**Kick-off memo: driverless floor scrubber**

Contract cleaners and facility managers of malls and offices can't fill their night shifts. They want a driverless scrubber-drier that sweeps, washes and dries hard indoor floors, ordered from our dealers' catalogue and looked after by caretakers with a morning's training. We plan 2,000 a year at a direct cost of about €4,000 each.

What it has to do:
- Wash a strip at least 350 mm wide in one pass, sweep to within 20 mm of a wall on one side, take up litter up to 8 mm thick, and leave the floor dry.
- Carry 15 litres of clean water, travel at up to 1.2 m/s, and clean for five hours on one charge at normal suction.
- Stay within 800 mm long, 700 mm wide and 850 mm high, and within 80 kg dry, for lifts, doors and a van's tail lift.
- With full clean water, climb 1-in-20 ramps and cross 5 mm door sills.
- Work near the public: stop for people and stairs, take a 300 N push on the middle of its front, carry an emergency stop, and meet IEC 63327.
- Let a caretaker change every part that wears on the floor without tools.

It must use our existing dock. On the centre line this has two contacts, one above the other, 33 mm apart and centred 296 mm above the floor, which give 29.2 V at up to 15 A. Its filling socket takes a 13 mm spout, 85 mm to the robot's left of centre and 211 mm high. Dirty water goes into an open gutter at floor level behind the robot.

We are a sheet-metal and assembly shop for cleaning machines. We have no press line, plastic parts come from outside, and two people build each machine by hand.

**Design reasoning**

**What the floor and the public load it with**

I allow 70 kg dry and 15 kg of water, so the robot weighs 85 × 9.81 = 834 N. A 1-in-20 ramp pulls back with 42 N, rolling takes about 20 N, and the wiping rubbers about 40 N: some 100 N in all. The hardest knocks are 300 N on the nose and whatever the wheels can push when the robot reverses into a step. The wheel driver starts with at most 10 N m a wheel, so that push is 2 × 10 / 0.0825 = 242 N. The moving robot brings another 1 J at 0.15 m/s, so the peak force on the squeegee has to be measured.

**Fitting water, battery and brushes into 800 by 700**

The robot stands on two driven wheels at the rear and a twin castor in front, and turns on the spot. Between wheels and castor there are 210 mm for the scrubbing head. A single disc for a 350 mm strip would lengthen the robot by 140 mm, from 688 to 828, which is too long. Two small discs would fit, but they push litter instead of lifting it. Two rollers, 70 mm in diameter and 400 long, fit and lift it.

The battery lies low and the two tanks stand side by side above it. With the tanks at the bottom, their floor would lie only 20 mm above the drain's mouth, which is 159 mm high under the rear hood. On a shelf at 368 mm the dirty water has 209 mm of head and needs no pump. A lift-out recovery tank would mean a 330 mm opening and a load of over 12 kg, so the tank stays in and drains at the dock. A hand tap on a hose serves where there is no dock.

**Rolling, climbing and stopping**

Gear motors would stand inboard, where the squeegee's posts and hose belong. Bought 165 mm hub servos leave that room free. Their rated 5.5 N m gives 2 × 5.5 / 0.0825 = 133 N against the 100 N needed. At 200 rpm they reach 1.7 m/s. With an estimated 300 N on it, the 75 mm castor needs 173 N to climb a 5 mm sill from rest, and 242 N is available. The driven wheels then need 534 N × 28 mm = 15 N m of their 20. A 19 mm square tube carries the castor's load out toward the chassis flanges: 150 N × 162 mm / 703 mm³ = 35 MPa.

The whole nose is the bumper. It slides 18 mm, then bears on the chassis. From 0.2 m/s the switch would use 1.2 mm, the delay 4 and braking 12.2, so 17.4 in all, with 0.6 in hand. So the controller holds the robot to 0.15 m/s near anything that lidar, sonars or depth camera see: 1.2 + 3 + 6.9 = 11.1 mm. The depth camera sits 610 mm up and looks 40° down with a 50° field, so it sees the floor from 0.3 to 2.3 m ahead. A stop from top speed takes an estimated 1.2 m.

**Two rollers that turn against each other**

The rollers lie 80 mm apart. One gear on each would have a tip radius of 42 mm on an axis 35 mm high, and would cut into the floor. Four equal gears of module 2 and 20 teeth arch over the gap and still reverse one roller. They are case-hardened steel, in a case of two milled aluminium plates, each with all its bearing seats bored in one set-up.

A 3,000 rpm motor drives them by a 16:60 belt, at 800 rpm and 0.4 × 60 / 16 = 1.5 N m. The deck presses with about 95 N, which at a friction of 0.3 and a radius of 35 mm takes 1.0 N m. Litter passes the 10 mm gap between the rollers, then the 10.7 mm between front roller and drip bar, and falls into a tray.

The deck hangs on parallel links 120 mm long and floats. A balance spring on the left offsets the drive's weight on the right. Raised by 35 mm, that spring pushes with 52 N, so the actuator lifts about 120 N of its 300. The drive case then stands 44 mm up, clear of the skirt's edge at 41.

A planetary gear motor turns the side brush with 0.9 N m; what the bristles need is to be tested. A set screw in its hub would need a key, so the shaft's flat drives the hub and a thumb screw from below holds it.

**A squeegee that follows the turns**

The squeegee is 616 mm wide, well beyond the rollers, so it catches the water in bends. It swings 9° each way about a pin just behind the axle, between two centring springs. The carriage carries two hardened posts that slide in the chassis, and two springs press it down with 17 N each. At the top of the stroke the springs push with 67 N together. With about 30 N of weight the lifter needs 97 N, and has 150.

Slots open to the rear let a caught tip pull the squeegee off its arm, at an estimated 110 N.

**Water down, dirty water up**

A pump feeds the drip bar over the front roller. A 200 W fan draws air from the recovery tank, and a float valve guards it. Its 0.08 bar would hold 0.8 m of water, and the inlet spout ends 0.62 m up. The motor valve on the drain shuts itself without power.

**Steel inside, mouldings outside**

With no press line, the frame is laser-cut and folded steel: 3 mm for the chassis, 1.9 mm for walls and shelves. Clinch nuts give threads in thin sheet. The skins are moulded in PC-ABS, ABS and PC. Vacuum-formed skins need cheaper tools, but each would have to be trimmed and fitted with glued brackets. Moulding forms pegs, screw wells and tabs in the same shot, and at 2,000 a year that suits the cost aim better. The tanks are rotationally moulded HDPE, because blow moulds of this size cost far more. Pipes in dirty water are stainless.

**Power, boards and cables**

Five hours at a mean of 255 W take 1,275 Wh. Lead-acid at 35 Wh/kg would weigh 36 kg and bring the robot to 94 kg. A 12 kg lithium iron phosphate pack of 25.6 V and 50 Ah holds 1,280 Wh and suits the dock's 29.2 V.

Three boards stand on the dry side of a bulkhead. Each channel of the stop button feeds its own relay, and the two relays lie in series ahead of all motors. Heavy leads are AWG12. Heavy leads and sensor leads pass the bulkhead through separate grommets, with slack loops to the moving deck. A stretch hose follows the squeegee.

**Order of building and service**

Wheels, castor and side brush go on the chassis first, then the roller deck, built on the bench. Skirt, squeegee, battery and pump follow, then walls and shelf, tanks, bulkhead and top plate, and last the nose and skins.

The left door comes off its magnets by hand. Behind it one hand wheel frees the end plate, and both rollers pull out. Six thumb screws free the squeegee, and behind it one more frees each support wheel, whose axle stays clamped at its set height. One under its hub frees the side brush. Each side panel has one screw and the front shell four.

**Check against the brief**

- Strip 350 mm: met, 400.
- Wall 20 mm: to be tested. The brush reaches 296 mm from the centre and the squeegee 308, so 12 mm remain in straight travel with the squeegee touching the wall. That leaves 8 mm for steering; if the robot strays further, the brush must move outward. The rollers stay 129 mm from that wall, so its edge is swept but not scrubbed.
- Litter 8 mm: met. The rollers pass 10 mm, and the head's front lip stands 14 mm up, which leaves 14 − 5 = 9 when the head has sunk by its full 5 mm. A lip 12 mm up would leave only 7. Dry floor: to be tested.
- Water 15 litres: missed, 14.6 to the overflow. At the pump's full 0.5 l/min that lasts 29 minutes. The recovery float shuts at about 12 litres, so the dock must sometimes drain it early. Both tanks must grow 20 mm taller; at 6 dm² that adds 1.2 litres, 15.8 in all, because moulded tanks vary by a few per cent.
- Speed 1.2 m/s: met.
- Five hours: missed. The sum gives 5.0 with a new pack and no reserve; with the fan flat out about 375 W leave 3.4. The brakes asked for below draw on it too, so the pack must hold a quarter more, 63 Ah: 1,613 Wh over five hours give 323 W, which leaves 68 for brakes and ageing. But the 255 W isn't shown: at 1.2 m/s the rollers take 84 W (1.0 N m at 800 rpm), the wheels 72 (60 N), the fan 80 and the computer 25, so 261 before losses, brush and pump. The mean at working speed must be known before the pack's size is fixed. A 63 Ah pack adds about 3 kg and, at 148 × 63 / 50 = 186 mm, 38 mm of height, so the tank shelf and all above it must rise 40 mm. Skins, walls, bulkhead and cables have to be worked out for that height and for the taller tanks.
- Size: met, 688 × 616 × 731 mm, or 731 + 20 + 40 = 791 high with the taller tanks and the raised shelf.
- Mass 80 kg: to be weighed. The estimate is about 70, or 73 with the larger pack, before brakes and the taller frame. That is still heavy, mostly steel and battery.
- Ramp and sill: ramp met by calculation, 133 N against 100. For the sill the torque suffices, but grip on the washed floor isn't shown: the castor needs a friction of 173 / 534 = 0.32 and the driven wheels 28 / 77.5 = 0.36, to be proved on wet tiles before release. The controller raises head and squeegee at the sills marked on its map, because the head's drive case can sink to 4 mm above the floor. Standing on a ramp without power: missed. There is no parking brake, so the robot can creep on a ramp once power is cut. Both hub motors need spring-closed brakes, at some weight, power and cost, with a hand release so that a dead robot can be pushed. Together they must hold 4 N m: 42 × 0.0825 = 3.5, and the rest for the weight that this list adds. How brakes and release fit the hubs, and what feeds them, has to be worked out. Brakes, larger pack and taller tanks aren't in the model below yet, and hold up its release.
- People and stairs: to be tested. The bumper has 18 − 11.1 = 6.9 mm in hand, and only from 0.15 m/s. The drop sensors are a last resort at low speed, so the controller keeps the same limit in reverse and wherever the depth camera can't confirm the floor.
- 300 N push and IEC 63327: to be tested. Emergency stop: fitted.
- No tools: met for rollers, blades, side brush and the squeegee's support wheels, missed for the castor and the tyres. May a mechanic change castor and tyres?
- Dock: met for the places of contacts and spout, with bars 33 mm apart centred at 296 mm, and a 13 mm spout 85 mm to the left and 211 mm up. Gutter: the jet's reach is to be tried at the dock. The last dribble from the drain can fall on the squeegee, whose rear edge lies 35 mm behind the drain's mouth. The pipe must reach past it, or the squeegee needs a guard.
- €4,000: not costed; parts, tools and labour have to be priced before release. Folded steel, rotationally moulded tanks, moulded-in fixings and bought hub motors serve it.

design.py (build123d, millimetres) builds the pieces and their assembly, and ends with product, the parts list, where each made piece names the folder of its shop programs. Its other words: bodies: what moves as one, the first standing still; joins: how the copies of a body hold; joints: a tree, each at 0 in the pose drawn; stops: copies that meet at the end of a range; loops: pins that close a linkage; couples: gears, screws, belts and cables; followers: pushed along until they touch; rolls: how it runs on the floor; springs: their two ends; cables: drawn only; order: each copy with the way it comes from, and how far; show: about six seconds of the product at work; along: threaded on before the wire is fixed; carries: the load of its use; yearly: how many are made in a year; spec: the ratings, loads, sizes and flows of such a product; drives: what moves each axis; tools: tool points with their payload; harnesses: wires and cables with their ends, holds and runs, cut to length. Part 1 of 5:

FILE: design.py
"""Autonomous floor scrubber. The rear faces -y, the nose +y, the robot's right side +x.
Shells, frame and other single pieces share one datum: the floor under the foot of the rear shell."""
import contextlib
import functools
import math

from build123d import *


X, Y, Z = Vector(1, 0, 0), Vector(0, 1, 0), Vector(0, 0, 1)
SIDES = (1, -1)  # right, left
FAR = 900

# Skin. A row is one plan section: height, half width, rear, front, rear and front corner radius, fall toward the nose
WALL, SEAM = 3, 1
CORNER_R, ROOT_R = WALL / 2, 0.8  # inside radii of mouldings: between walls, and at the roots of ribs and bosses
SHUT_OFF = math.tan(math.radians(3))  # the lean of an upright edge along which the mould parts
WAIST_Y, SIDE_CROWN, REAR_CROWN, FRONT_CROWN = 313, 6000, 1700, 720
SHEER = 5
SHELL_ROWS = ((160, 272, -5, 575, 88, 135, 0), (579, 252, 14, 553, 86, 130, SHEER), (614, 245, 20, 547, 83, 127, SHEER))
BAND_ROWS = ((440, 255, 12, 556, 86, 130, 0), (650, 241, 22, 544, 83, 127, 0))
RIM_ROWS = ((636, 243.5, 19, 547, 85, 129, 0), (654, 243, 20, 545, 84, 128, 0), (694, 217, 46, 478, 68, 75, 0), (698, 212, 52, 467, 63, 69, 0))
RIM_ROOM = ((634, 240.5, 22, 544, 82, 126, 0), (653, 240, 23, 541, 81, 125, 0), (692, 215, 48, 476, 66, 74, 0))
SKIRT_ROWS = ((30, 276, -21, 600, 80, 135, 0), (138, 274, -19, 598, 80, 135, 0), (156, 273, -10, 597, 84, 135, 0), (180, 272, -4, 596, 88, 135, 0))
NOSE_ROWS = ((30, 269.5, -21, 589, 80, 135, 0), (186, 264.5, -5, 586, 88, 133, 0), (205, 263, -3, 583, 88, 133, 0), (219, 247.5, 13, 567, 76, 122, 0))  # its tails lie 3 inside doors, skirt and panels
NOSE_ROOM = ((28, 266.5, -18, 586, 77, 132, 0), (186, 261.5, -2, 583, 85, 130, 0), (204, 260, 0, 580, 85, 130, 0), (216, 246.5, 14, 566, 75, 121, 0))
TURRET, TURRET_ROOM, TURRET_Z = ((130, 30), (124, 192), (108, 213)), ((124, 28), (118, 191.5), (103.6, 210)), 55  # over the side brush: diameter and height
FOOT_Z, SHOULDER_Z, BAND_TOP, TOP_Z = 171, 608, 641, 698
SKIRT_Z, LIP_Z, SLOT_TOP, SLOT_Y, NOSE_CEILING = 41, 115, 249, 350, NOSE_ROOM[-1][0]
RECESS_Z, BULGE_Z = 131, 136  # floor of the skirt's toe recesses, and top of the bulge between them
SKIRT_RAKE = (55, 145)  # where the skirt's lower edge leaves the lip and reaches its full depth
REAR_SEAM, FRONT_SEAM = ((82, 0), (112, 750)), ((406, 0), (391, 750))  # y, z
SWEEP = ((150, 0, 110), (253, -108, 20))  # the fascia's edge, seen square to a front corner
DOOR_LENGTH, DOOR_TOP = 214, 122
MAGNETS, DOOR_PEGS = [(WAIST_Y + side * y, z) for y, z in ((70, 111), (46, 97)) for side in SIDES], [(WAIST_Y + side * 25, 105) for side in SIDES]
DOOR_DIMPLE, VENT = (WAIST_Y + 65, 78), (380, 614)
PAD_Z, BAR_LENGTH, BAR_WIDTH, BAR_PITCH, BAR_SEAT, BAR_STUD, BAR_PLAY = 296, 108, 10, 33, -8, 35, 0.5
PAD_FACE, HOOD_FACE, PORT_FACE, PORT = -12, -36, -7, (-85, 211)
SONAR_X, SONAR_Z, LOW_SONAR, SMALL_SONAR, SONAR_PITCH, SONAR_HOLE = 148, 494, (212, 277), 0.5, 23, 16  # the low front pairs are half the size
LIGHT_Z, LIGHT_HEIGHT, LIGHT_SPANS = 624, 14, ((75, 129), (134, 161), (166, 175))  # the long bar's thick end and two arrows, on each side
WINDOW_Z, WINDOW_SIZE = 677, (60, 28)
BROW, BROW_ROOM = ((654, 20.6, 29), (694, 38.5, 55), (698, 44.5, 61)), ((653, 23.8, 32.5), (692, 40.8, 57.3))  # the rim swells round its window: height, y in the middle, y at the ends
POD_Y, POD_Z, POD_HALF, POD_WALL = (541, 567), (588, 641, 624), (55, 43), 2.2  # base and tip; foot and top of the base, top of the tip
EYE_DIP, EYE_Z, EYE_SIZE, POD_PINS = 40, 615, (64, 20, 11), [(side * 39, 620) for side in SIDES]  # the depth camera sees the floor from 0.3 to 2.3 m ahead; stopping from top speed takes 1.2
LID_HALF, LID_Y, HINGE, HINGE_X, HINGE_SCREWS, HINGE_SEAT = 162, (101, 365), (355, 686), (152, 177), (12, 26), 684
STOP_Y = 400

# Frame
THIN, SHEET, PLATE = 1.52, 1.9, 3.04
CLINCH = {4: 5.4, 5: 6.4}  # the hole that a self-clinching nut of each thread takes
CHASSIS_Z, CHASSIS_HALF, CHASSIS_REAR = 176, 258, 28
CROSS_Y, CROSS_TUBE, CROSS_HALF = 459.5, (19.05, 2), 242  # square tube: size and wall
FLOOR_Z = CHASSIS_Z + PLATE
WALL_X, SHELF_Z, PLATE_Z, BULKHEAD_Y, ROOF_Z, FRONT_Y, REAR_Y = 206, 368, 638, 390, 250, 520, 50
INNER_X, ROOF_TOP, SLOT_BACK = WALL_X - SHEET, ROOF_Z + SHEET, SLOT_Y - 0.5


def paired(*points):
    """Each point and its twin on the left side."""
    return [(side * p[0], *p[1:]) for p in points for side in SIDES]


WALL_FEET = paired((217, 112), (217, 228), (217, 330))
SKIRT_SCREWS = paired((255, 91), (257, 204), (165, 52))
ROOF_FEET, BULKHEAD_FEET = paired((96, 334), (140, 334)), paired((40, 406), (115, 406))
POST_FEET = POST_HEADS = paired((45, 503))
SHELF_SCREWS, PLATE_SCREWS, BULKHEAD_SCREWS = [(y, 355) for y in (90, 215, 345)], [(y, 624) for y in (125, 250, 340)], [(377, z) for z in (280, 440, 560)]
SIDE_PEGS, REAR_EARS, REAR_PEGS = ((105, 225), (325, 225), (140, 535), (335, 535)), (-75, 75), paired((115, 204))
PANEL_SCREWS, FRONT_WELLS, WELL_D = paired((244, 236)), paired((60, 428), (60, 282)), 11  # side panels and front shell each come off alone, for battery and fuses
BAND_SCREWS, FASCIA_SCREWS = [*paired((188, 165), (188, 305)), (0, 66)], [*paired((186, 412)), (0, 505)]
REAR_SCREWS, REAR_SEAT = paired((219, 215)), 44
RIM_SCREWS = paired((187, 128), (118, 424))
CHASSIS_GROMMETS, BULKHEAD_GROMMETS, SLOT_HOLES = paired((152, 204)), ((90, 300), (-160, 300)), ((-170, 200), (-35, 200), (35, 200))
BATTERY, BATTERY_SOCKET, STRAP_X = (260, 126, 294, 148), (68, 300), 105  # width, rear, front, height
BATTERY_POSTS, PAD_THICK, PAD_FITTED = paired((134, 165), (134, 236)), 8, 6.5
STRAP_FEET = paired((STRAP_X, BATTERY[1] - 14), (STRAP_X, BATTERY[2] + 14))

# Running gear
WHEEL_D, WHEEL_WIDTH, TRACK, AXLE_Y, AXLE_D, AXLE_FLATS = 165, 46, 400, 141, 15, 12
AXLE_Z = WHEEL_D / 2
MOUNT_X, MOUNT_THICK, MOUNT_WIDTH, MOUNT_BOLT, CAP_BOLT, CAP_THICK = 159, 24, 64, 20, 18, 12.7
CASTOR_Y, CASTOR_SEAT, CRADLE_HALF = 497, 87, 80
CRADLE_SCREWS, MOUNT_DOWEL = paired((95, 441), (95, 520)), 10
BRUSH_AT, BRUSH_SEAT, BRUSH_SCREWS, TUFTS, TUFT_DIP, TUFT_ROOT = (194, 526), 63, ((182, 478), (206, 478)), 8, 32, (17, 46)
TUFT_STRAIGHT, TUFT_BEND = 60, 64  # straight bristles would reach 8 below the floor; they lie bent on it
# The nose leads the front shell by 19.6. From 0.15 m/s, to which lidar and sonars slow the robot near anything, the switch takes 1.2, 20 ms of delay 3, and braking 6.9
BUMPER_TRAVEL, NOSE_LAP, SLIDERS, SLIDER_TOP = 18, 5, paired((234, 440), (125, 522)), 203
SWITCH_X, SWITCH_Y, SWITCH_Z, SWITCH_SPREAD, SWITCH_TRAVEL, RIB_Y = 146, 412, 200, 13, 19, 444
LIDAR_Y, DROP_SENSORS = 500, paired((76, 542), (236, 85))  # ahead of the castor; behind and outside each wheel
LIDAR_SCREWS = paired((38, LIDAR_Y - 20), (38, LIDAR_Y + 20))

ROLLER_D, ROLLER_LENGTH, ROLLER_Y, LIFT = 70, 400, (269, 349), 35
SINK = 5  # deck and squeegee float so far below the level at which bristles and blades first touch the floor
ROLLER_Z, DECK_Y = ROLLER_D / 2, sum(ROLLER_Y) / 2
DECK_LEFT, DECK_RIGHT, DECK_TOP, DECK_STEP = -226, 184, 84, 79  # the roof steps down under the motor
CASE_X, COVER_X, GUARD_X = DECK_RIGHT + 14, DECK_RIGHT + 32, DECK_RIGHT + 55
MODULE, TEETH, GEAR_WIDTH = 2, 20, 8
GEAR_PITCH = MODULE * TEETH
IDLER_Z = ROLLER_Z + GEAR_PITCH * math.sin(math.radians(60))
GEARS = ((ROLLER_Y[0], ROLLER_Z), (DECK_Y - GEAR_PITCH / 2, IDLER_Z), (DECK_Y + GEAR_PITCH / 2, IDLER_Z), (ROLLER_Y[1], ROLLER_Z))
BELT_PITCH, PULLEY_TEETH, BELT_CENTRES, BELT_LEAN = 3, (16, 60), 51, 35
MOTOR_AT = (GEARS[1][0] - BELT_CENTRES * math.sin(math.radians(BELT_LEAN)), IDLER_Z + BELT_CENTRES * math.cos(math.radians(BELT_LEAN)))
MOTOR_BOLTS = [(19 * math.cos(math.radians(a)), 19 * math.sin(math.radians(a))) for a in range(BELT_LEAN + 45, 360, 90)]
PORTS = ((248, 72), (DECK_Y, 73), (414, 61))
COVER_SCREWS, GUARD_SCREWS, COVER_DOWELS = ((DECK_Y, 17), (DECK_Y, 95)), ((DECK_Y, 30), (361, 66)), ((297, 16), (345, 96))
DOWEL_GRIP, LEAD_IN, TRAY_MAGNET, MAGNET_POCKET = 0.02, 0.5, (403, 32), (15.1, 5.85)
DRIP_AT, DRIP_D, DRIP_HOLES = (381, 73), 7.938, 10
LINK, LINK_FALL, LINK_Y, LINK_Z, PIN_D, PIN_LENGTH, CLIP_X = 120, 20, 440, (123, 149), 7.938, 178, 85
LUG_Y, LUG_Z = LINK_Y - math.sqrt(LINK**2 - LINK_FALL**2), [z - LINK_FALL for z in LINK_Z]
HANGER_SCREWS = paired((58, 292), (58, 324))
BALANCE_AT = (-188, HANGER_SCREWS[-1][1])  # a spring here offsets the weight of the drive, so that the rollers press evenly
ACTUATOR_SPAN, SHOULDER = 205, 12
HANG_Z, EYE_HALF = LUG_Z[1] + ACTUATOR_SPAN, SHOULDER / 2 - 0.15

# Squeegee: the faces of the core that the blades lie on, from the middle outward
REAR_LINE = ((0, -56, 48), (58, -22, 70), (186, -3, 480), (307, 28))
FRONT_LINE = ((191, 14, 480), (299, 33))
BLADE, BLADE_TOP, CORE_THICK, CORE_HALF, CARRIER_HALF, CARRIER_Z, TRAIL = 3, 51, 25.4, 275, 280, 10, 6  # below the core the carrier stands off by TRAIL, and the rear blade lays over
ARM_Z, ARM_HALF, BEAM_Z, BEAM_HALF, BEAM_THICK = BLADE_TOP + WALL, 150, 66, 166, 6.35
ARM_TOP, BEAM_TOP = ARM_Z + PLATE, BEAM_Z + BEAM_THICK
THUMB_SCREWS = paired((67, -8), (97, -5), (129, 0))
HOSE_Y, POST_AT, POST_BAR, POST_D, GUIDE_BOLT = -4, (153, 90), 12.7, 12, 11.5
GUIDE_BOLTS = paired((GUIDE_BOLT, GUIDE_BOLT), (GUIDE_BOLT, -GUIDE_BOLT))
GUIDE_SCREWS = paired(*((POST_AT[0] + u, POST_AT[1] + v) for u, v in GUIDE_BOLTS))
PIVOT_Y, SWING, ARM_RAKE, ARM_HUB, SWING_STOP_D = 100, 9, 35, 16, 10
SWING_STOP = tuple(Vector(0, PIVOT_Y) + Vector(55, ARM_HUB + SWING_STOP_D / 2).rotate(Axis.Z, SWING - ARM_RAKE))[:2]
ARM_ANCHOR, BEAM_ANCHOR, ANCHOR_Z, LIFTER_AT, JOCKEY_D = (14, 52), (100, 86), 79, (-45, 106), 36
JOCKEY_Y, JOCKEY_Z, AXLE_WASHER = 42, JOCKEY_D / 2 + 3, 1.6  # beside the blades, set in a slot so that these bend by 3 before the wheels carry

# Water and air
TANK_X, TANK_Y, TANK_TOP, TANK_WALL, NECK_TOP = (3, 199), (56, 386), 630, 4, 655
TANK_TIERS = ((SHELF_Z, 440), (454, 514), (528, TANK_TOP))
FLOOR_SLOPE, FLOOR_FALL, BEARER = (125, 345), 10, (20, 182, 354, 374)  # the recovery tank's floor falls to its outlets; its high end stands on a bearer
NECK, FILLER, FILLER_D, LEVEL_AT, TANK_PADS = (22, 144, 112, 322), (-80, 235), 70, (160, 345), paired((135, 84), (173, 235))
PIPE_D, PIPE_WALL, PIPE_AT, PIPE_SPAN = 31.75, 1.2, (92, 95), (320, 574)
DRAIN_D, DRAIN_AT, DRAIN_TOP, DRAIN_MOUTH, DRAIN_BEND = 25.4, (38, 95), 312, Vector(0, -25, 159), (51, 55)  # it ends under the hood; radius, angle
FLANGE_BOLTS = [(-10, 29), (10, -29)]
OVERFLOW_AT, OVERFLOW_SPAN, WEIR_Z, WEIR_HOLES, WEIR_D = (-86, 88), (166, 635), 620, 8, 6  # 2 l/min pass with 3 of head, and fall ahead of the squeegee
HAND_DRAIN_AT, HAND_DRAIN_DROP, HAND_DRAIN_WAY, HAND_DRAIN_REACH = (146, 95), 38, Vector(-0.6, -0.8), 40
TAP_AT, TAP_CLIP_X, TAP_LENGTH = Vector(-104, 48, 146), -136, 90
FLANGES = [Pos(*at, SHELF_Z) * Rot(0, 0, turn) for at, turn in ((PIPE_AT, 0), (DRAIN_AT, 0), (HAND_DRAIN_AT, 0), (OVERFLOW_AT, 90))]
SHELF_STUDS = [tuple((flange * Pos(*bolt)).position)[:2] for flange in FLANGES for bolt in FLANGE_BOLTS]
PUSH_FIT, CUFF = 0.2, 14  # a plastic socket's grip on its pipe; length of a hose cuff
INLET_AT, OUTLET_AT = (-134, 102), (-165, 150)
LATCHES, COVER_HOOKS = [(0, 174), (0, 260)], [(161, 161), (161, 273)]  # thumb screws in the middle of the hatch; studs under the rim
FAN_AT, FAN_BOLT, FAN_OUTLET, FAN_GAP = (120, 565), 68, (160, 428), 5
FAN_SEAT = BULKHEAD_Y + SHEET + FAN_GAP
FAN_SCREWS = [(FAN_AT[0] + FAN_BOLT * math.cos(math.radians(a)), FAN_AT[1] + FAN_BOLT * math.sin(math.radians(a))) for a in (0, 120, 240)]
PUMP_AT, VALVE_AT, DRIVER_AT, TOP_GROMMET, WALL_GROMMET = (-168, 245), (-170, 299), (189, 215), (0, 455), (335, 280)
KEY_X, KEY_Y = (-70, 44), 370  # brackets of the key switch and the battery switch
PUMP_SCREWS, VALVE_SCREWS = ([(x + side * 27, y) for side in SIDES] for x, y in (PUMP_AT, VALVE_AT))
DRIVER_SCREWS = [(DRIVER_AT[0], DRIVER_AT[1] + side * 82) for side in SIDES]

# Boards: middle (x, z) and size
BOARD, BOARD_HOLE, STANDOFF, VOLTS = 1.6, 3.2, 10, 25.6
BOARDS = {"Power board": ((-35, 325), (170, 100)), "Cleaning board": ((-65, 440), (170, 90)), "Controller board": ((-65, 555), (170, 100))}


def board_holes(name):
    width, height = BOARDS[name][1]
    return [(u * (width / 2 - 5), v * (height / 2 - 5)) for u in (-1, 0, 1) for v in SIDES]


BOARD_SCREWS = [(x + u, z + v) for name, ((x, z), _) in BOARDS.items() for u, v in board_holes(name)]
LAMP_BOARD, LAMP_Z, LAMP_SCREWS, LAMP_LEADS = (328, 18), 622, (-112, 0, 112), -140
POWER_LINK = ("+5V", "GND", "RELAY_A", "RELAY_B", "PRECHARGE", "BUTTON_A", "BUTTON_B", "HALF_SENSE", "SAFE_SENSE", "BAT_SENSE", "DOCK_SENSE")
CAN_LINK = ("CAN_H", "CAN_L", "GND")
CLEANING_LINK = ("GND", "FAN_PWM", "FAN_TACH", "ROLLER_PWM", "ROLLER_TACH", "DECK_UP", "DECK_DOWN", "BRUSH_ON", "DRAIN_ON", "PUMP_ON", "WATER_ON", "BLADE_UP", "BLADE_DOWN")
DISPLAY_Z, DISPLAY_FACE, COMPUTER_Z = 540, FRONT_Y + 17, 365
DISPLAY_SCREWS, COMPUTER_SCREWS = paired((70, DISPLAY_Z - 38), (70, DISPLAY_Z + 38)), paired((60, COMPUTER_Z - 40), (60, COMPUTER_Z + 40))


# ---------------------------------------------------------------- features
def spot(axis, u, v, w):
    """A point from its place (u, v) across an axis and w along it."""
    return Vector(*{"X": (w, u, v), "Y": (u, w, v), "Z": (u, v, w)}[axis])


def spots(axis, points, w):
    return [spot(axis, p[0], p[1], w) for p in points]


def rect(u0, u1, v0, v1, r=0):
    return [(u0, v0, r), (u1, v0, r), (u1, v1, r), (u0, v1, r)]


def around(u, v, width, height, r=0):
    return rect(u - width / 2, u + width / 2, v - height / 2, v + height / 2, r)


def symmetric(half):
    """A whole outline from its right half."""
    return [*half, *((-p[0], *p[1:]) for p in reversed(half) if p[0])]


def across(half):
    """A whole line, left to right, from its right half."""
    return [*((-p[0], *p[1:]) for p in reversed(half) if p[0]), *half]


def corners(points, closed=True):
    """Each corner's place, radius, way in, way out, and turn (left is positive)."""
    at = [Vector(p[0], p[1]) for p in points]
    for k, p in enumerate(points):
        into, out = (at[k] - at[k - 1]).normalized(), (at[(k + 1) % len(at)] - at[k]).normalized()
        if not closed and k in (0, len(at) - 1):
            into = out = into if k else out
        yield at[k], p[2] if len(p) > 2 else 0, into, out, math.atan2(into.cross(out).Z, into.dot(out))


def shifted(points, by, closed=True):
    """The parallel line to the right, which is outside an anticlockwise outline."""
    moved = []
    for at, r, into, out, turn in corners(points, closed):
        way = (into + out).normalized()
        p = at + Vector(way.Y, -way.X) * (by / math.cos(turn / 2))
        moved.append((p.X, p.Y, r and max(r + by * math.copysign(1, turn), 0.2)))
    return moved


def outline(axis, points, w):
    """A sketch of lines and corner radii, square to an axis."""
    ends, edges = [], []
    for at, r, into, out, turn in corners(points):
        back = r * abs(math.tan(turn / 2))
        middle = at + (out - into).normalized() * (r / math.cos(turn / 2) - r) if r else at
        ends.append([spot(axis, p.X, p.Y, w) for p in (at - into * back, middle, at + out * back)])
    for arc, following in zip(ends, ends[1:] + ends[:1]):
        if (arc[0] - arc[2]).length > 1e-6:
            edges.append(Edge.make_three_point_arc(*arc))
        if (arc[2] - following[0]).length > 1e-6:
            edges.append(Edge.make_line(arc[2], following[0]))
    return Face(Wire(edges))


def prism(axis, points, start, end, grow=0):
    """An extruded outline; grow is the draft, as mm a side gained from start to end."""
    if grow:
        return Solid.make_loft([outline(axis, points, start).outer_wire(), outline(axis, shifted(points, grow), end).outer_wire()], ruled=True)
    return Solid.extrude(outline(axis, points, start), spot(axis, 0, 0, end - start))


def block(x0, x1, y0, y1, z0, z1):
    return prism("Z", rect(x0, x1, y0, y1), z0, z1)


def rod(at, way, length, d, end_d=None):
    plane = Plane(origin=at, z_dir=way)
    return Solid.make_cone(d / 2, end_d / 2, length, plane) if end_d else Solid.make_cylinder(d / 2, length, plane)


def pad(axis, points, start, end, mode=Mode.ADD):
    extrude(outline(axis, points, start), end - start, dir=spot(axis, 0, 0, 1), mode=mode)


def pocket(axis, points, start, end):
    pad(axis, points, start, end, Mode.SUBTRACT)


def cut(*solids):
    add(list(solids), mode=Mode.SUBTRACT)


def bosses(axis, points, d, start, end, end_d=None, mode=Mode.ADD):
    add([rod(p, spot(axis, 0, 0, end - start), abs(end - start), d, end_d) for p in spots(axis, points, start)], mode=mode)


def holes(axis, points, d, start=-FAR, end=FAR, end_d=None):
    bosses(axis, points, d, start, end, end_d, Mode.SUBTRACT)


def blend(piece, radius, edges=None):
    """Rounds the inside corners among these edges of a piece, or all that it has."""
    part, normals = piece.part, {edge: [] for edge in edges or piece.edges()}
    for face in part.faces():
        for edge in face.edges():
            if edge in normals:
                normals[edge].append(face.normal_at(edge @ 0.5))
    fillet([edge for edge, n in normals.items() if n[0].get_angle(n[-1]) > 20 and part.is_inside(edge @ 0.5 + (n[0] - n[-1]) / 20)], radius)


def at_level(piece, axis, *levels):
    return [edge for level in levels for edge in piece.edges().filter_by_position(axis, level - 0.01, level + 0.01)]


def fold(axis, line, thickness, start, end):
    """Bent sheet. The metal lies to the right of the line; inside radii are one thickness."""
    line = [(at.X, at.Y, thickness * (1 if turn > 0 else 2) * (abs(turn) > 1e-6)) for at, _, _, _, turn in corners(line, False)]
    pad(axis, line + shifted(line, thickness, False)[::-1], start, end)


def turned(*profile):
    """A revolve about z of (diameter, z) points."""
    revolve(outline("Y", [(p[0] / 2, *p[1:]) for p in profile], 0), Axis.Z)


def hexagon(flats):
    return [(flats / math.sqrt(3) * math.cos(k * math.pi / 3), flats / math.sqrt(3) * math.sin(k * math.pi / 3)) for k in range(6)]


def facing(at, way, x_dir=None):
    """The place of a piece whose own z points that way."""
    return Plane(origin=at, x_dir=x_dir, z_dir=way).location


def ring(bore, outside, start, end):
    with BuildPart() as piece:
        turned((bore, start), (outside, start), (outside, end), (bore, end))
    return piece.part


CENTRE = [(0, 0)]


# ---------------------------------------------------------------- skin
def meet(a, ra, b, rb):
    """The right-hand point that lies ra from a and rb from b."""
    span = (b - a).length
    along = (ra * ra - rb * rb + span * span) / (2 * span)
    way = (b - a) / span
    across = Vector(-way.Y, way.X) * math.sqrt(ra * ra - along * along)
    return max(a + way * along + across, a + way * along - across, key=lambda p: p.X)


def plan(row, inset=0):
    """One plan section: four crowned sides and four round corners, all tangent."""
    z, half, rear, front, r_rear, r_front, fall = row
    side = Vector(half - SIDE_CROWN, WAIST_Y)
    arcs, flank = [], []
    for centre, crown, radius, tip in ((Vector(0, rear + REAR_CROWN), REAR_CROWN, r_rear, rear + inset), (Vector(0, front - FRONT_CROWN), FRONT_CROWN, r_front, front - inset)):
        corner = meet(centre, crown - radius, side, SIDE_CROWN - radius)
        u, v = (corner - centre).normalized(), (corner - side).normalized()
        a, m, b = (corner + w * (radius - inset) for w in (u, (u + v).normalized(), v))
        arcs += [(a, m, b), [Vector(-p.X, p.Y) for p in (a, m, b)], (Vector(-a.X, a.Y), Vector(0, tip), a)]
        flank.append(b)
    right = (flank[0], side + (flank[0] + flank[1] - side * 2).normalized() * (SIDE_CROWN - inset), flank[1])
    loop = (arcs[2], arcs[0], right, arcs[3][::-1], arcs[5][::-1], arcs[4], [Vector(-p.X, p.Y) for p in right[::-1]], arcs[1][::-1])
    return Pos(0, 0, z) * Rot(-fall, 0, 0) * Wire([Edge.make_three_point_arc(*arc) for arc in loop])


@functools.cache
def skin(rows, inset=0):
    """The solid inside a set of plan sections, or the room so far within it."""
    return Solid.make_loft([plan(row, inset) for row in rows], ruled=True)


def on_skin(rows, x, z, end):
    """The point of the rear (end -1) or front (end 1) face at x and z, and the way that it looks."""
    return max(skin(rows).find_intersection_points(Axis((x, WAIST_Y, z), Y)), key=lambda hit: end * hit[0].Y)


@functools.cache
def sonar_places(which):
    rows, x, z, end, upright = {"rear": (SHELL_ROWS, SONAR_X, SONAR_Z, -1, False), "low": (SHELL_ROWS, *LOW_SONAR, 1, True), "high": (BAND_ROWS, 153, 614, 1, False)}[which]
    hits = [on_skin(rows, side * x, z, end) for side in SIDES]
    return [facing(at, way, way.cross(Z).cross(way) if upright else way.cross(Z)) for at, way in hits]


def sonar_holes(which, size=1):
    """Mouth, way in and diameter of the holes that are drilled for the transducers."""
    return [((place * Pos(side * size * SONAR_PITCH / 2, 0)).position, -Plane(place).z_dir, size * SONAR_HOLE) for place in sonar_places(which) for side in SIDES]


def drill(places):
    cut(*(rod(at - way, way, 8, d) for at, way, d in places))


def brow(rows):
    return Solid.make_loft([outline("Z", symmetric([(44, middle, 80), (112, ends), (112, 100)]), z).outer_wire() for z, middle, ends in rows], ruled=True)


REAR_EYE = Plane(facing(*on_skin(SHELL_ROWS, 0, SONAR_Z, -1), X))
WINDOW = Plane(facing(*brow(BROW).find_intersection_points(Axis((0, 0, WINDOW_Z), Y))[0], X)).offset(-0.8)
EYE = Plane(facing((0, POD_Y[0], POD_Z[0]), Y.rotate(Axis.X, -EYE_DIP), -X) * Pos(0, 26.5, -POD_WALL))
SONAR_DOTS = [(at, -way, 4) for at, way in (on_skin(SHELL_ROWS, x, z, 1) for x, z in paired((LOW_SONAR[0] + 0.5, LOW_SONAR[1] - 18)))]
VENTS = [Plane(at, way.cross(Z), way) for at, way in skin(BAND_ROWS).find_intersection_points(Axis((0, *VENT), X))]
DRILLED = {"rear": sonar_holes("rear") + [(REAR_EYE.origin, -REAR_EYE.z_dir, 12)], "front": sonar_holes("low", SMALL_SONAR) + SONAR_DOTS, "band": [(vent.origin, -vent.z_dir, 16) for vent in VENTS],
           "fascia": sonar_holes("high") + [(on_skin(BAND_ROWS, x, z, 1)[0], -Y, 4.2) for x, z in POD_PINS], "rim": [(WINDOW.origin, -WINDOW.z_dir, 12)]}


@functools.cache
def above_shoulder(gap=0):
    """All that lies over the pale shells' upper edge, which sweeps down round the fascia."""
    edge = shifted([(-FAR, 0), *SWEEP, (FAR, SWEEP[-1][1])], -gap, False)
    right = (Rot(0, 0, 45) * prism("X", [*edge, (FAR, 300), (-FAR, 300)], -FAR, FAR)) & block(0, 400, -200, 750, -FAR, FAR)
    return Pos(0, 0, SHOULDER_Z) * Rot(-SHEER, 0, 0) * (right + right.mirror(Plane.YZ))


def beyond_seam(seam, end, gap=SEAM / 2):
    """All that lies ahead of (end 1) or behind (end -1) a panel's edge at that seam."""
    (y0, z0), (y1, z1) = seam
    return prism("X", [(y0 - end * gap, z0), (end * FAR, z0), (end * FAR, z1), (y1 - end * gap, z1)], -FAR, FAR)


def edge_z(y, drop=0):
    return SHOULDER_Z + (drop - y * math.sin(math.radians(SHEER))) / math.cos(math.radians(SHEER))


EAR_RISE, EAR_HALF, SHELL_HOLE, PANEL_TAB = 13, 11, 5, 2.5
PEG_TIP, PEG_SHOULDER, PEG_RIB, PEG_R = 9.6, 16, 1.5, 1


EARS, EAR_REACH = [Plane((x, REAR_Y, edge_z(22) + EAR_RISE), X, -Y) for x in REAR_EARS], 27.5  # the rear shell's seats on the top plate, and their webs to its wall
EAR_HOLES = [(seat.origin.X, seat.origin.Z) for seat in EARS]


def add_ears():
    for seat in EARS:
        low = -EAR_RISE - 2.2
        root, tip = rect(-EAR_HALF, EAR_HALF, low + 0.6, low + 3.1), rect(-EAR_HALF - 2, EAR_HALF + 2, low, low + 2.5)
        add(seat * Solid.make_loft([outline("Z", root, WALL).outer_wire(), outline("Z", tip, EAR_REACH).outer_wire()], ruled=True))
        add(seat * prism("Z", [*root[:2], (EAR_HALF, 8, 5), (-EAR_HALF, 8, 5)], 0, WALL))
        cut(seat * rod((0, 0, 0), Z, WALL, SHELL_HOLE))


def add_pegs(axis, points, tip, shoulder, root):
    """Cross-ribbed pegs that push into 9 mm grommets in the frame, up to a shoulder"""
    half, draft = PEG_RIB / 2, abs(root - tip) / 100
    cross = symmetric([(half, -PEG_SHOULDER), (half, -half, PEG_R + draft), (PEG_SHOULDER, -half), (PEG_SHOULDER, half), (half, half, PEG_R + draft), (half, PEG_SHOULDER)])
    narrow, wide = (prism(axis, around(0, 0, width, width), start, root, abs(root - start) / 100) for width, start in ((PEG_TIP, tip), (PEG_SHOULDER, shoulder)))
    peg = prism(axis, cross, tip, root, draft) & (narrow + wide)
    add([(Pos(at) * peg) & skin(SHELL_ROWS, 1) for at in spots(axis, points, 0)])


BARS = [PAD_Z + side * BAR_PITCH / 2 for side in SIDES]


@functools.cache
def rear_body(inset):
    """The skin with charging pad, port boss and hood."""
    i = inset
    pad_ = prism("Y", around(0, PAD_Z, 136 - i, 66 - i, 10), PAD_FACE + i, 14, 26 - i)
    port = rod((PORT[0], PORT_FACE + i, PORT[1]), Y, 22 - i, 42 - 1.5 * i, 54 - 2 * i)
    hood = prism("X", shifted([(HOOD_FACE - 1, 150), (14, 150), (14, 244), (HOOD_FACE, 213, 7)], -i), -FAR, FAR) & prism("Z", shifted(symmetric([(27, HOOD_FACE - 2, 6), (32, 16)]), -i), 0, FAR)
    slots = [prism("Y", around(0, z, BAR_LENGTH + 2 * (BAR_PLAY + i), BAR_WIDTH + 2 * (BAR_PLAY + i), 5 + i), BAR_SEAT + i, PAD_FACE - 2, 0.4) for z in BARS]
    return skin(SHELL_ROWS, i) + (pad_ - slots) + port + hood


def make_rear_shell(drilled=True):
    with BuildPart() as shell:
        add(rear_body(0) - beyond_seam(REAR_SEAM, 1) - above_shoulder() - block(-FAR, FAR, -FAR, FAR, 0, FOOT_Z))
        cut(rear_body(WALL))
        blend(shell, CORNER_R, shell.edges() - at_level(shell, Axis.Y, BAR_SEAT))
        blend(shell, BAR_PLAY, at_level(shell, Axis.Y, BAR_SEAT))
        holes("Y", [PORT], 21.4)
        holes("Y", paired(*((BAR_STUD, z) for z in BARS)), 4.5)
        add_ears()
        blend(shell, CORNER_R, at_level(shell, Axis.Y, REAR_Y - WALL))
        add_pegs("Y", REAR_PEGS, CHASSIS_REAR + 10, CHASSIS_REAR - 2, -5)  # shoulders pass the dock's push to the chassis, and two screws its pull
        add([rod(at, -Y, REAR_SEAT, 8.4, 9.3) & skin(SHELL_ROWS, 1) for at in spots("Y", REAR_SCREWS, REAR_SEAT)])
        blend(shell, ROOT_R, shell.edges().filter_by_position(Axis.Z, FOOT_Z, PAD_Z) - at_level(shell, Axis.Y, CHASSIS_REAR - 2))
        holes("Y", REAR_SCREWS, 3.4, REAR_SEAT, REAR_SEAT - 22, 3)
        if drilled:
            drill(DRILLED["rear"])
    return shell.part


@functools.cache
def make_right_panel(drilled=True):
    with BuildPart() as panel:
        add(skin(SHELL_ROWS) & prism("X", [(0, FOOT_Z), (SLOT_Y - 2, FOOT_Z, 3), (SLOT_Y + 5, SLOT_TOP, 6), (FAR, SLOT_TOP), (FAR, edge_z(FAR)), (0, edge_z(0))], 150, FAR))
        cut(beyond_seam(REAR_SEAM, -1), beyond_seam(FRONT_SEAM, 1))
        cut(skin(SHELL_ROWS, WALL))
        add_pegs("X", SIDE_PEGS, WALL_X - 5, WALL_X + 2, 276)  # shoulders set its gap to the nose
        x, z = PANEL_SCREWS[0]
        add(prism("Y", rect(x - 8, 276, z - 8, z + 8, 3), SLOT_BACK, SLOT_BACK + PANEL_TAB) & skin(SHELL_ROWS, 1))  # screwed from inside the lidar slot
        blend(panel, ROOT_R, panel.edges().filter_by_position(Axis.X, WALL_X + 3, FAR))
        if drilled:
            holes("Y", [(x, z)], SHELL_HOLE, SLOT_BACK, SLOT_BACK + PANEL_TAB)
    return panel.part


def make_left_panel():
    return mirror(make_right_panel(), Plane.YZ)


def make_front_shell(drilled=True):
    with BuildPart() as shell:
        add(skin(SHELL_ROWS) - beyond_seam(FRONT_SEAM, -1) - above_shoulder() - block(-FAR, FAR, -FAR, FAR, 0, SLOT_TOP))
        cut(skin(SHELL_ROWS, WALL))
        add([rod(at, Y, 50, 14.2, 15.4) & skin(SHELL_ROWS, 1) for at in spots("Y", FRONT_WELLS, FRONT_Y)])  # screw wells
        holes("Y", FRONT_WELLS, WELL_D - 0.8, FRONT_Y + WALL, FRONT_Y + 53, WELL_D + 0.2)
        holes("Y", FRONT_WELLS, SHELL_HOLE)
        if drilled:
            drill(DRILLED["front"])
    return shell.part


def light_windows(gap):
    low, high = LIGHT_Z - LIGHT_HEIGHT / 2, LIGHT_Z + LIGHT_HEIGHT / 2
    (waist, tip), *arrows = LIGHT_SPANS
    shapes = [symmetric([(waist - 3, low + 0.8), (waist, low), (tip, low, 6), (tip, high, 6), (waist, high), (waist - 3, high - 0.8)])]
    for tail, head in arrows:
        arrow = [(tail - 4, low, 0.8), (head, low, 6), (head, high, 6), (tail - 4, high, 0.8), (tail + 2, LIGHT_Z, 6)]
        shapes += [arrow, [(-x, z, r) for x, z, r in reversed(arrow)]]
    return [prism("Y", shifted(shape, gap), 0, 40) for shape in shapes]


def tab(x, y, width, reach=70):
    """A tab's outline from its screw out to the nearest wall."""
    r = width / 2
    if abs(x) > 180:
        return around(x + math.copysign(reach / 2 - r, x), y, reach, width, r - 1)
    return around(x, y + math.copysign(reach / 2 - r, y - WAIST_Y), width, reach, r - 1)


def add_belt(end, screws):
    """The black belt under the rim, behind (end -1) or ahead of (end 1) its joint."""
    add((skin(BAND_ROWS) & above_shoulder(SEAM)) - block(-FAR, FAR, -FAR, FAR, BAND_TOP, FAR) - beyond_seam(FRONT_SEAM, -end, 0.15))
    cut(skin(BAND_ROWS, WALL))
    add([prism("Z", tab(x, y, 18), PLATE_Z, BAND_TOP) & skin(BAND_ROWS, 1) for x, y in screws])
    holes("Z", screws, SHELL_HOLE, PLATE_Z, BAND_TOP)


def make_band(drilled=True):
    with BuildPart() as band:
        add_belt(-1, BAND_SCREWS)
        cut(*light_windows(0.15))
        if drilled:
            drill(DRILLED["band"])
    return band.part


SCREEN, SURROUND_Y = around(0, DISPLAY_Z, 156, 88, 3), DISPLAY_FACE + 0.5


def screen_window():
    return prism("Y", SCREEN, DISPLAY_FACE, 560, 0.4)


def make_screen_surround():
    """Closes the gap between the flat display and the crowned fascia"""
    with BuildPart() as surround:
        add(prism("Y", shifted(SCREEN, 2.6), SURROUND_Y, 560, -0.4) & skin(BAND_ROWS, WALL + 0.05))
        cut(screen_window())
    return surround.part


def pod_body(inset):
    """A wedge whose under face looks down at the floor ahead."""
    (base, tip), (foot, top, crest), dip = POD_Y, POD_Z, math.radians(EYE_DIP)
    sections = []
    for y, radius in ((base, 12 - inset), (tip - inset, 2 - inset / 2)):
        share = (y - base) / (tip - base)
        half = POD_HALF[0] + (POD_HALF[1] - POD_HALF[0]) * share - 1.1 * inset
        sections.append(outline("Y", rect(-half, half, foot + (y - base) / math.tan(dip) + inset / math.sin(dip), top + (crest - top) * share - 1.2 * inset, radius), y).outer_wire())
    return Solid.make_loft(sections, ruled=True)


def make_camera_pod():
    with BuildPart() as pod:
        add(pod_body(0) - skin(BAND_ROWS, -0.05))
        cut(pod_body(POD_WALL))
        cut(prism("Y", around(0, EYE.origin.Z, EYE_SIZE[0] - 8, 10.5, 4), POD_Y[0], POD_Y[1], 0.3))
        bosses("Y", POD_PINS, 3.9, POD_Y[0], POD_Y[1] - 1.5, 4.4)  # they locate it on the fascia
    return pod.part


def camera_window():
    return prism("Y", around(0, EYE_Z, EYE_SIZE[0] + 3, 27, 3), DISPLAY_FACE, 560, 0.4)


def make_fascia(drilled=True):
    with BuildPart() as fascia:
        add_belt(1, FASCIA_SCREWS)
        cut(screen_window(), camera_window())
        if drilled:
            drill(DRILLED["fascia"])
    return fascia.part


def make_diffuser():
    with BuildPart() as diffuser:
        add((prism("Y", around(0, LIGHT_Z, 2 * LIGHT_SPANS[-1][1] + 5, LIGHT_HEIGHT + 8, 3), 0, 45) & skin(BAND_ROWS, WALL + 0.05)) - skin(BAND_ROWS, WALL + 1.5))
        add([(lens & skin(BAND_ROWS, 1)) - skin(BAND_ROWS, WALL + 1) for lens in light_windows(0)])
    return diffuser.part


PANEL_Z = TOP_Z - WALL
HATCH = symmetric([(LID_HALF - 7, LID_Y[0] + 7, 14), (LID_HALF - 7, HINGE[0] - 44), (LID_HALF + 3, HINGE[0] - 39), (LID_HALF + 3, LID_Y[1] + 6)])
HINGE_BOSSES = [paired(*((x, HINGE[0] - back) for back in HINGE_SCREWS)) for x in HINGE_X]  # on the lid, on the rim


def panel_outline(inset):
    return Face(plan((PANEL_Z, *RIM_ROWS[-1][1:]), 5 + inset))


def make_rim(drilled=True):
    with BuildPart() as rim:
        add(skin(RIM_ROWS) + brow(BROW) - block(-FAR, FAR, -FAR, FAR, 0, BAND_TOP + SEAM))
        cut(skin(RIM_ROOM) + brow(BROW_ROOM))
        blend(rim, WALL, at_level(rim, Axis.Z, RIM_ROOM[1][0], RIM_ROOM[2][0]))
        extrude(panel_outline(0), WALL, dir=Z, mode=Mode.SUBTRACT)
        pocket("Z", HATCH, PANEL_Z - WALL, TOP_Z)
        holes("Z", [(0, STOP_Y)], 42)
        recess = [WINDOW * outline("Z", around(0, 1.2 * w, WINDOW_SIZE[0] + 0.6, WINDOW_SIZE[1] + 0.6 + 2.4 * w, 3), w).outer_wire() for w in (0, 1)]
        cut(Solid.make_loft(recess, ruled=True))
        bosses("Z", RIM_SCREWS, 15, PLATE_Z, PANEL_Z - 1, 18)  # screw wells
        holes("Z", RIM_SCREWS, 10, PLATE_Z + WALL, TOP_Z, 13)
        holes("Z", RIM_SCREWS, SHELL_HOLE)
        bosses("Z", HINGE_BOSSES[1], 7, HINGE_SEAT, PANEL_Z - 1, 7.4)
        blend(rim, ROOT_R, at_level(rim, Axis.Z, PLATE_Z + WALL, RIM_ROOM[2][0]))
        holes("Z", HINGE_BOSSES[1], 2.8, HINGE_SEAT, PANEL_Z - 2, 2.6)
        if drilled:
            drill(DRILLED["rim"])
    return rim.part


def make_top_panel():
    with BuildPart() as panel:
        extrude(panel_outline(0.4), WALL, dir=Z)
        pocket("Z", rect(-LID_HALF - 1, LID_HALF + 1, LID_Y[0] - 1, 0, 21)[:2] + rect(-LID_HALF - 1, LID_HALF + 1, 0, LID_Y[1] + 3.5, 2)[2:], PANEL_Z, TOP_Z)
        holes("Z", [(0, STOP_Y)], 16.2)
        holes("Z", RIM_SCREWS, WELL_D)  # the rim's screws pass, and flush plugs close the holes
    return panel.part


GRIP_Y, GRIP_Z = LID_Y[0] + 33, TOP_Z - 14
GRIP = around(0, GRIP_Y, 160, 42, 8)  # a closed recess


def make_lid():
    with BuildPart() as lid:
        pad("Z", symmetric([(LID_HALF, LID_Y[0], 20), (LID_HALF, LID_Y[1], 3)]), PANEL_Z, TOP_Z)
        frame = rect(-132, 132, LID_Y[0] + 66, LID_Y[1] - 22, 15)  # stiffening rib
        add(prism("Z", frame, PANEL_Z, PANEL_Z - 8, -0.15) - prism("Z", shifted(frame, -1.8), PANEL_Z, PANEL_Z - 8, 0.15))
        add(prism("Z", shifted(GRIP, 2.6), PANEL_Z, GRIP_Z - 2.6, -1))
        cut(prism("Z", GRIP, TOP_Z, GRIP_Z, -1))
        add(prism("Z", around(0, GRIP_Y, 120, 2.2, 1), TOP_Z - 1, GRIP_Z, 0.25))
        bosses("Z", HINGE_BOSSES[0], 7, HINGE_SEAT, PANEL_Z, 7.3)
        blend(lid, ROOT_R)
        holes("Z", HINGE_BOSSES[0], 2.8, HINGE_SEAT, PANEL_Z, 2.6)
    return lid.part


def make_rear_window():
    with BuildPart() as pane:
        with BuildSketch():
            RectangleRounded(*WINDOW_SIZE, 3)
        extrude(amount=1)
    return pane.part


@functools.cache
def skirt_body(inset):
    """The skirt with its two toe recesses and the bulge round the suction hose."""
    i = inset
    recesses = [Pos(side * 100, -5) * Rot(0, 0, side * 3.5) * prism("Z", rect(-50 - i, 50 + i, -40, i, 5 + i), RECESS_Z - i, 185, 1) for side in SIDES]
    bulge = prism("Z", shifted(symmetric([(24, -28, 10), (40, 10)]), -i), 100, BULGE_Z - i, -1.5)
    return skin(SKIRT_ROWS, i) - recesses + bulge


def door_edge(end, z, gap=0):
    """The point at that height of the door's rear (end -1) or front (end 1) edge, or so far outside it."""
    return WAIST_Y + end * (DOOR_LENGTH / 2 + SHUT_OFF * ((SKIRT_Z + DOOR_TOP) / 2 - z) + gap), z


def tail_edge(z, ahead=0):
    """The point at that height of the skirt's end over the door, or so far ahead of it."""
    return SLOT_Y + ahead + SHUT_OFF * (z - FOOT_Z), z


DOOR_HEAD, DOOR_GAP, NOSE_LEDGE = DOOR_TOP + SEAM, 1.3, 203
NOSE_TAIL = SLOT_Y - NOSE_LAP - SEAM
SKIRT_SIDE = [(-FAR, LIP_Z), (SKIRT_RAKE[0], LIP_Z, 25), (SKIRT_RAKE[1], SKIRT_Z, 8), door_edge(-1, SKIRT_Z, DOOR_GAP), door_edge(-1, DOOR_HEAD, DOOR_GAP),
              tail_edge(DOOR_HEAD), tail_edge(FOOT_Z - SEAM), (-FAR, FOOT_Z - SEAM)]
NOSE_SIDE = [door_edge(1, SKIRT_Z, SEAM), (FAR, SKIRT_Z), (FAR, 260), tail_edge(260, BUMPER_TRAVEL), tail_edge(NOSE_LEDGE, BUMPER_TRAVEL),
             (NOSE_TAIL - SHUT_OFF * (NOSE_LEDGE - DOOR_HEAD), NOSE_LEDGE), (NOSE_TAIL, DOOR_HEAD),
             door_edge(1, DOOR_HEAD, -NOSE_LAP), door_edge(1, 60, -NOSE_LAP), door_edge(1, 54, SEAM)]  # the tray passes under its lap
DRAIN_NOTCH = [(-10.5, 149, 12), (18, 149, 12), (20, 180), (-12.5, 180)]  # cradles the drain pipe under the hood


def make_skirt():
    top = FOOT_Z - SEAM
    with BuildPart() as skirt:
        add(skirt_body(0) & prism("X", SKIRT_SIDE, -FAR, FAR))
        cut(skirt_body(WALL))
        blend(skirt, CORNER_R, at_level(skirt, Axis.Z, RECESS_Z - WALL, RECESS_Z, BULGE_Z))
        pocket("Y", DRAIN_NOTCH, -30, 10)
        add([prism("Z", tab(x, y, 14), top - WALL, top) & skirt_body(1) for x, y in SKIRT_SCREWS])
        bosses("Z", SKIRT_SCREWS, 9.6, top, CHASSIS_Z, 9.2)
        blend(skirt, ROOT_R, at_level(skirt, Axis.Z, top - WALL, top))
        holes("Z", SKIRT_SCREWS, 3.4, CHASSIS_Z, top - WALL, 3.2)
    return skirt.part


def with_turret(rows, profile):
    section = [(0, profile[0][1]), *((d / 2, z) for d, z in profile), (0, profile[-1][1])]
    return skin(rows) + Pos(*BRUSH_AT) * Rot(0, 0, 235) * Solid.revolve(outline("Y", section, 0), 360, Axis.Z)


def brush_arch(more=0):
    return rod((*BRUSH_AT, 0), Z, TURRET_Z + more, 250 + 2 * more, 150 + 2 * more)


def make_nose():
    with BuildPart() as nose:
        add(with_turret(NOSE_ROWS, TURRET) & prism("X", NOSE_SIDE, -FAR, FAR))
        cut(with_turret(NOSE_ROOM, TURRET_ROOM))
        cut(brush_arch())
        for level in (NOSE_CEILING, NOSE_ROOM[2][0], TURRET_ROOM[-1][1]):
            blend(nose, WALL, at_level(nose, Axis.Z, level))
        blend(nose, CORNER_R, nose.edges().filter_by(GeomType.BSPLINE))  # where the turret leaves the skin
        pocket("Z", rect(-31, 31, SLOT_Y - 40, LIDAR_Y + BUMPER_TRAVEL + 30, 31), NOSE_CEILING, SLOT_TOP)  # open to the rear, so that the nose comes off past the lidar
        bosses("Z", SLIDERS, 9, SLIDER_TOP, NOSE_CEILING, 9.4)
        add([prism("Z", around(side * SWITCH_X, RIB_Y + 1, 46, 2), SWITCH_Z - 9, NOSE_CEILING, 0.25) for side in SIDES])  # ribs for springs and switches
        blend(nose, ROOT_R, at_level(nose, Axis.Z, NOSE_CEILING))
        holes("Z", SLIDERS, 3.4, SLIDER_TOP, NOSE_CEILING, 3.15)
    return nose.part

def make_door():
    edge = [(*door_edge(end, z), 3) for end, z in ((-1, SKIRT_Z), (1, SKIRT_Z), (1, DOOR_TOP), (-1, DOOR_TOP))]
    with BuildPart() as door:
        add((skin(SKIRT_ROWS) & prism("X", edge, 200, FAR)) - skin(SKIRT_ROWS, WALL))
        cut(prism("X", around(*DOOR_DIMPLE, 24, 24, 3), 270, 280, 1) - skin(SKIRT_ROWS, 0.7))
        bosses("X", MAGNETS, 19, CHASSIS_HALF, CHASSIS_HALF + 14.5, 19.5)  # two rows of magnets hold it upright
        holes("X", MAGNETS, 15.25, CHASSIS_HALF, CHASSIS_HALF + 5, 15.1)
        holes("X", MAGNETS, 14, CHASSIS_HALF, CHASSIS_HALF + 13, 13.6)
        bosses("X", DOOR_PEGS, 7.8, CHASSIS_HALF - PLATE, CHASSIS_HALF + 14.5, 8.2)  # pegs in the chassis carry it
        bosses("X", DOOR_PEGS, 7.8, CHASSIS_HALF - PLATE, CHASSIS_HALF - 8, 6.4)
        blend(door, ROOT_R, door.edges().filter_by_position(Axis.X, CHASSIS_HALF + 12, CHASSIS_HALF + 14.5))
        holes("X", DOOR_PEGS, 4, CHASSIS_HALF - 8, CHASSIS_HALF + 13.5, 3.6)
    return door.part


# ---------------------------------------------------------------- frame and running gear
MOUNT_SCREWS = paired(*((MOUNT_X, AXLE_Y + side * MOUNT_BOLT) for side in SIDES))
MOUNT_DOWELS = paired(*((MOUNT_X, AXLE_Y + side * MOUNT_DOWEL) for side in SIDES))
DOWEL_HOLE, DOWEL_SLOT = 5.03, (5.15, 6.15)  # a mount's front dowel slips into a reamed hole; the rear one sets its toe in a slot
SWITCH_FEET = paired(*((SWITCH_X + side * SWITCH_SPREAD, SWITCH_Y - 36) for side in SIDES))
KEY_FEET = [(x + side * SWITCH_SPREAD, KEY_Y + 36) for x in KEY_X for side in SIDES]
WATER_HOLE, TAP_SCREW = (105, 372), [(TAP_CLIP_X, TAP_AT.Y)]
FLOOR_NUTS = ROOF_FEET + SWITCH_FEET + PUMP_SCREWS + VALVE_SCREWS + DRIVER_SCREWS + LIDAR_SCREWS + GUIDE_SCREWS
TOP_NUTS = BAND_SCREWS + FASCIA_SCREWS + RIM_SCREWS + KEY_FEET


def make_chassis():
    h, relief = CHASSIS_HALF, CHASSIS_HALF - 9
    with BuildPart() as chassis:
        rear = [(94, 37), (214, 37, 30), (263, 82, 10), (263, 217), (relief, 217), (relief, 469, 15)]
        bumper_stop = [(92, 544), (88, 559.7), (62, 562.4), (58, 549)]
        right = [(30, 40, 6), (58, 84, 10), (106, 84, 10), *rear, (225, 500, 15), (225, 544, 22), *bumper_stop]
        left = [(30, 40, 6), (66, 80, 10), (70, 106, 17), (106, 106, 17), (104, 70, 10), *rear, (206, 518, 60), (135, 544, 60), *bumper_stop]
        pad("Z", right + across(left)[:len(left)], CHASSIS_Z, FLOOR_Z)
        fold("Y", [(-h, 86), (-h, FLOOR_Z), (h, FLOOR_Z), (h, 86)], PLATE, 222, 444)
        holes("X", DOOR_PEGS, 8.2)
        pocket("X", [(LINK_Y - 8, 80), (450, 80), (450, 168), (LINK_Y - 8, 156, 6)], -FAR, FAR)  # the link pins pass
        for x, z in REAR_PEGS:
            fold("X", [(CHASSIS_REAR + PLATE, z + 14), (CHASSIS_REAR + PLATE, FLOOR_Z), (45, FLOOR_Z)], PLATE, x - 14, x + 14)
        holes("Y", REAR_PEGS, 13)
        for points, d in ((WALL_FEET + CRADLE_SCREWS + STRAP_FEET + [BALANCE_AT], CLINCH[5]), (BATTERY_POSTS, 7.1), ([*FLOOR_NUTS, *BRUSH_SCREWS, *TAP_SCREW], CLINCH[4]),
                          (SKIRT_SCREWS, 5.5), (MOUNT_SCREWS, 9), (MOUNT_DOWELS[:2], DOWEL_HOLE), (DROP_SENSORS, 12.2), (paired(POST_AT), POST_D + 1), (CHASSIS_GROMMETS, 34), ([BRUSH_AT, WATER_HOLE], 22), ([(0, LUG_Y + 2), LIFTER_AT], 42)):
            holes("Z", points, d, CHASSIS_Z, FLOOR_Z)
        for at in MOUNT_DOWELS[2:]:
            pocket("Z", around(*at, *DOWEL_SLOT, DOWEL_SLOT[0] / 2), CHASSIS_Z, FLOOR_Z)
        for (x, y), width in zip(SLIDERS, (12, 12, 10.6, 10.6)):  # the middle pair guides
            pocket("Z", rect(x - width / 2, x + width / 2, y - 6 - BUMPER_TRAVEL, y + 5.05, 5), CHASSIS_Z, FLOOR_Z)
        pocket("Z", rect(-80, 80, 155, 265, 15), CHASSIS_Z, FLOOR_Z)
    return chassis.part


def make_cross_member():
    size, wall = CROSS_TUBE
    with BuildPart() as member:
        section = around(CROSS_Y, FLOOR_Z + size / 2, size, size, 2 * wall)
        pad("X", section, -CROSS_HALF, CROSS_HALF)
        pocket("X", shifted(section, -wall), -CROSS_HALF, CROSS_HALF)
    return member.part


@functools.cache
def make_right_wall():
    with BuildPart() as wall:
        pad("X", [(64, FLOOR_Z + 7, 5), (SLOT_Y - 4, FLOOR_Z + 7), (SLOT_Y - 4, ROOF_TOP + 1), (BULKHEAD_Y, ROOF_TOP + 1), (BULKHEAD_Y, PLATE_Z - 4, 5), (100, PLATE_Z - 4, 5), (64, SHELF_Z)], INNER_X, WALL_X)
        fold("Y", [(WALL_X, 210), (WALL_X, FLOOR_Z + SHEET), (225, FLOOR_Z + SHEET)], SHEET, 98, SLOT_Y - 4)
        x, z = REAR_SCREWS[0]
        fold("Z", [(WALL_X, 70), (WALL_X, REAR_SEAT + SHEET), (x + 8, REAR_SEAT + SHEET)], SHEET, z - 12, z + 12)
        holes("Y", REAR_SCREWS, 5)
        battery_way = rect(BATTERY[1] - 7, BATTERY[2] + 17, FLOOR_Z + 11, FLOOR_Z + BATTERY[3] + 19, 4)
        for window in (battery_way, rect(125, 225, 395, 515, 15), rect(250, 350, 395, 515, 15)):
            pocket("X", window, INNER_X, WALL_X)
        holes("Z", WALL_FEET, 5.5)
        holes("X", SHELF_SCREWS + PLATE_SCREWS + BULKHEAD_SCREWS, 4.5)
        holes("X", [WALL_GROMMET], 20)
        holes("X", SIDE_PEGS, 13)
    return wall.part


def make_left_wall():
    return mirror(make_right_wall(), Plane.YZ)


def make_tank_shelf():
    low = SHELF_Z - 21
    with BuildPart() as shelf:
        fold("Y", [(-INNER_X, low), (-INNER_X, SHELF_Z), (INNER_X, SHELF_Z), (INNER_X, low)], SHEET, 72, 362)
        fold("X", [(54, low), (54, SHELF_Z), (386, SHELF_Z), (386, low)], SHEET, -165, 165)
        holes("X", SHELF_SCREWS, CLINCH[4])
        holes("Z", [PIPE_AT, DRAIN_AT, HAND_DRAIN_AT, OVERFLOW_AT], 45)
        holes("Z", LATCHES, 4.5)
        holes("Z", SHELF_STUDS, 4)
        holes("Z", [INLET_AT, OUTLET_AT], 34)
    return shelf.part


def make_slot_roof():
    """The roof and back wall of the lidar slot."""
    with BuildPart() as roof:
        fold("X", [(SLOT_BACK - SHEET, FLOOR_Z + 7), (SLOT_BACK - SHEET, ROOF_TOP), (400, ROOF_TOP)], SHEET, -260, 260)
        for side in SIDES:  # the nose's tails pass
            pocket("Y", around(side * 260, 200, 8, 50, 2), SLOT_BACK - SHEET, SLOT_BACK)
        extrude((Face(plan((ROOF_Z, 260, 0, 563, 88, 128, 0))) & block(-FAR, FAR, 390, FAR, 0, FAR)).faces()[0], SHEET, dir=Z)
        for side in SIDES:
            fold("X", [(326, FLOOR_Z + SHEET), (SLOT_BACK - SHEET, FLOOR_Z + SHEET), (SLOT_BACK - SHEET, 200)], SHEET, side * 62, side * 152)
        holes("Z", ROOF_FEET, 4.5)
        holes("Z", BULKHEAD_FEET + POST_FEET, CLINCH[4])
        for k in range(6):  # cooling air for the dry bay, which leaves by the band's vents and seams
            pocket("Z", around(-175 - 11 * k, 425, 6, 50, 2), ROOF_Z, ROOF_TOP)
        holes("Z", [FAN_OUTLET], 34)
        holes("Y", SLOT_HOLES, 20)
        holes("Y", PANEL_SCREWS, CLINCH[4])
    return roof.part


def make_bulkhead():
    front = BULKHEAD_Y + SHEET
    with BuildPart() as bulkhead:
        fold("Z", [(-INNER_X, 368), (-INNER_X, front), (INNER_X, front), (INNER_X, 368)], SHEET, ROOF_Z + 10, PLATE_Z - 3)
        fold("X", [(front, 280), (front, ROOF_TOP + SHEET), (414, ROOF_TOP + SHEET)], SHEET, -126, 126)
        holes("X", BULKHEAD_SCREWS, CLINCH[4])
        holes("Z", BULKHEAD_FEET, 4.5)
        for points, d in ((BOARD_SCREWS, 4.2), (FAN_SCREWS, CLINCH[4]), ([FAN_AT], 50), (BULKHEAD_GROMMETS, 44)):
            holes("Y", points, d)
    return bulkhead.part


def make_top_plate():
    with BuildPart() as plate:
        pad("Z", symmetric([(135, 58), (196, 102), (196, 430, 20), (92, 514, 8)]), PLATE_Z - SHEET, PLATE_Z)
        fold("Y", [(-INNER_X, 616), (-INNER_X, PLATE_Z), (INNER_X, PLATE_Z), (INNER_X, 616)], SHEET, 112, 362)
        fold("X", [(REAR_Y, 608), (REAR_Y, PLATE_Z), (70, PLATE_Z)], SHEET, -124, 124)
        pocket("Z", shifted(rect(*NECK, 25), 2), PLATE_Z - SHEET, PLATE_Z)
        for points, d in ((TOP_NUTS, CLINCH[4]), (POST_HEADS + LATCHES + COVER_HOOKS, 4.5), ([OVERFLOW_AT], 24), ([FILLER], FILLER_D + 4), (paired(LEVEL_AT), 26), ([TOP_GROMMET], 44)):
            holes("Z", points, d)
        holes("X", PLATE_SCREWS, CLINCH[4])
        holes("Y", EAR_HOLES, CLINCH[4])
        holes("Y", [(x, LAMP_Z) for x in LAMP_SCREWS], 4.2)
    return plate.part
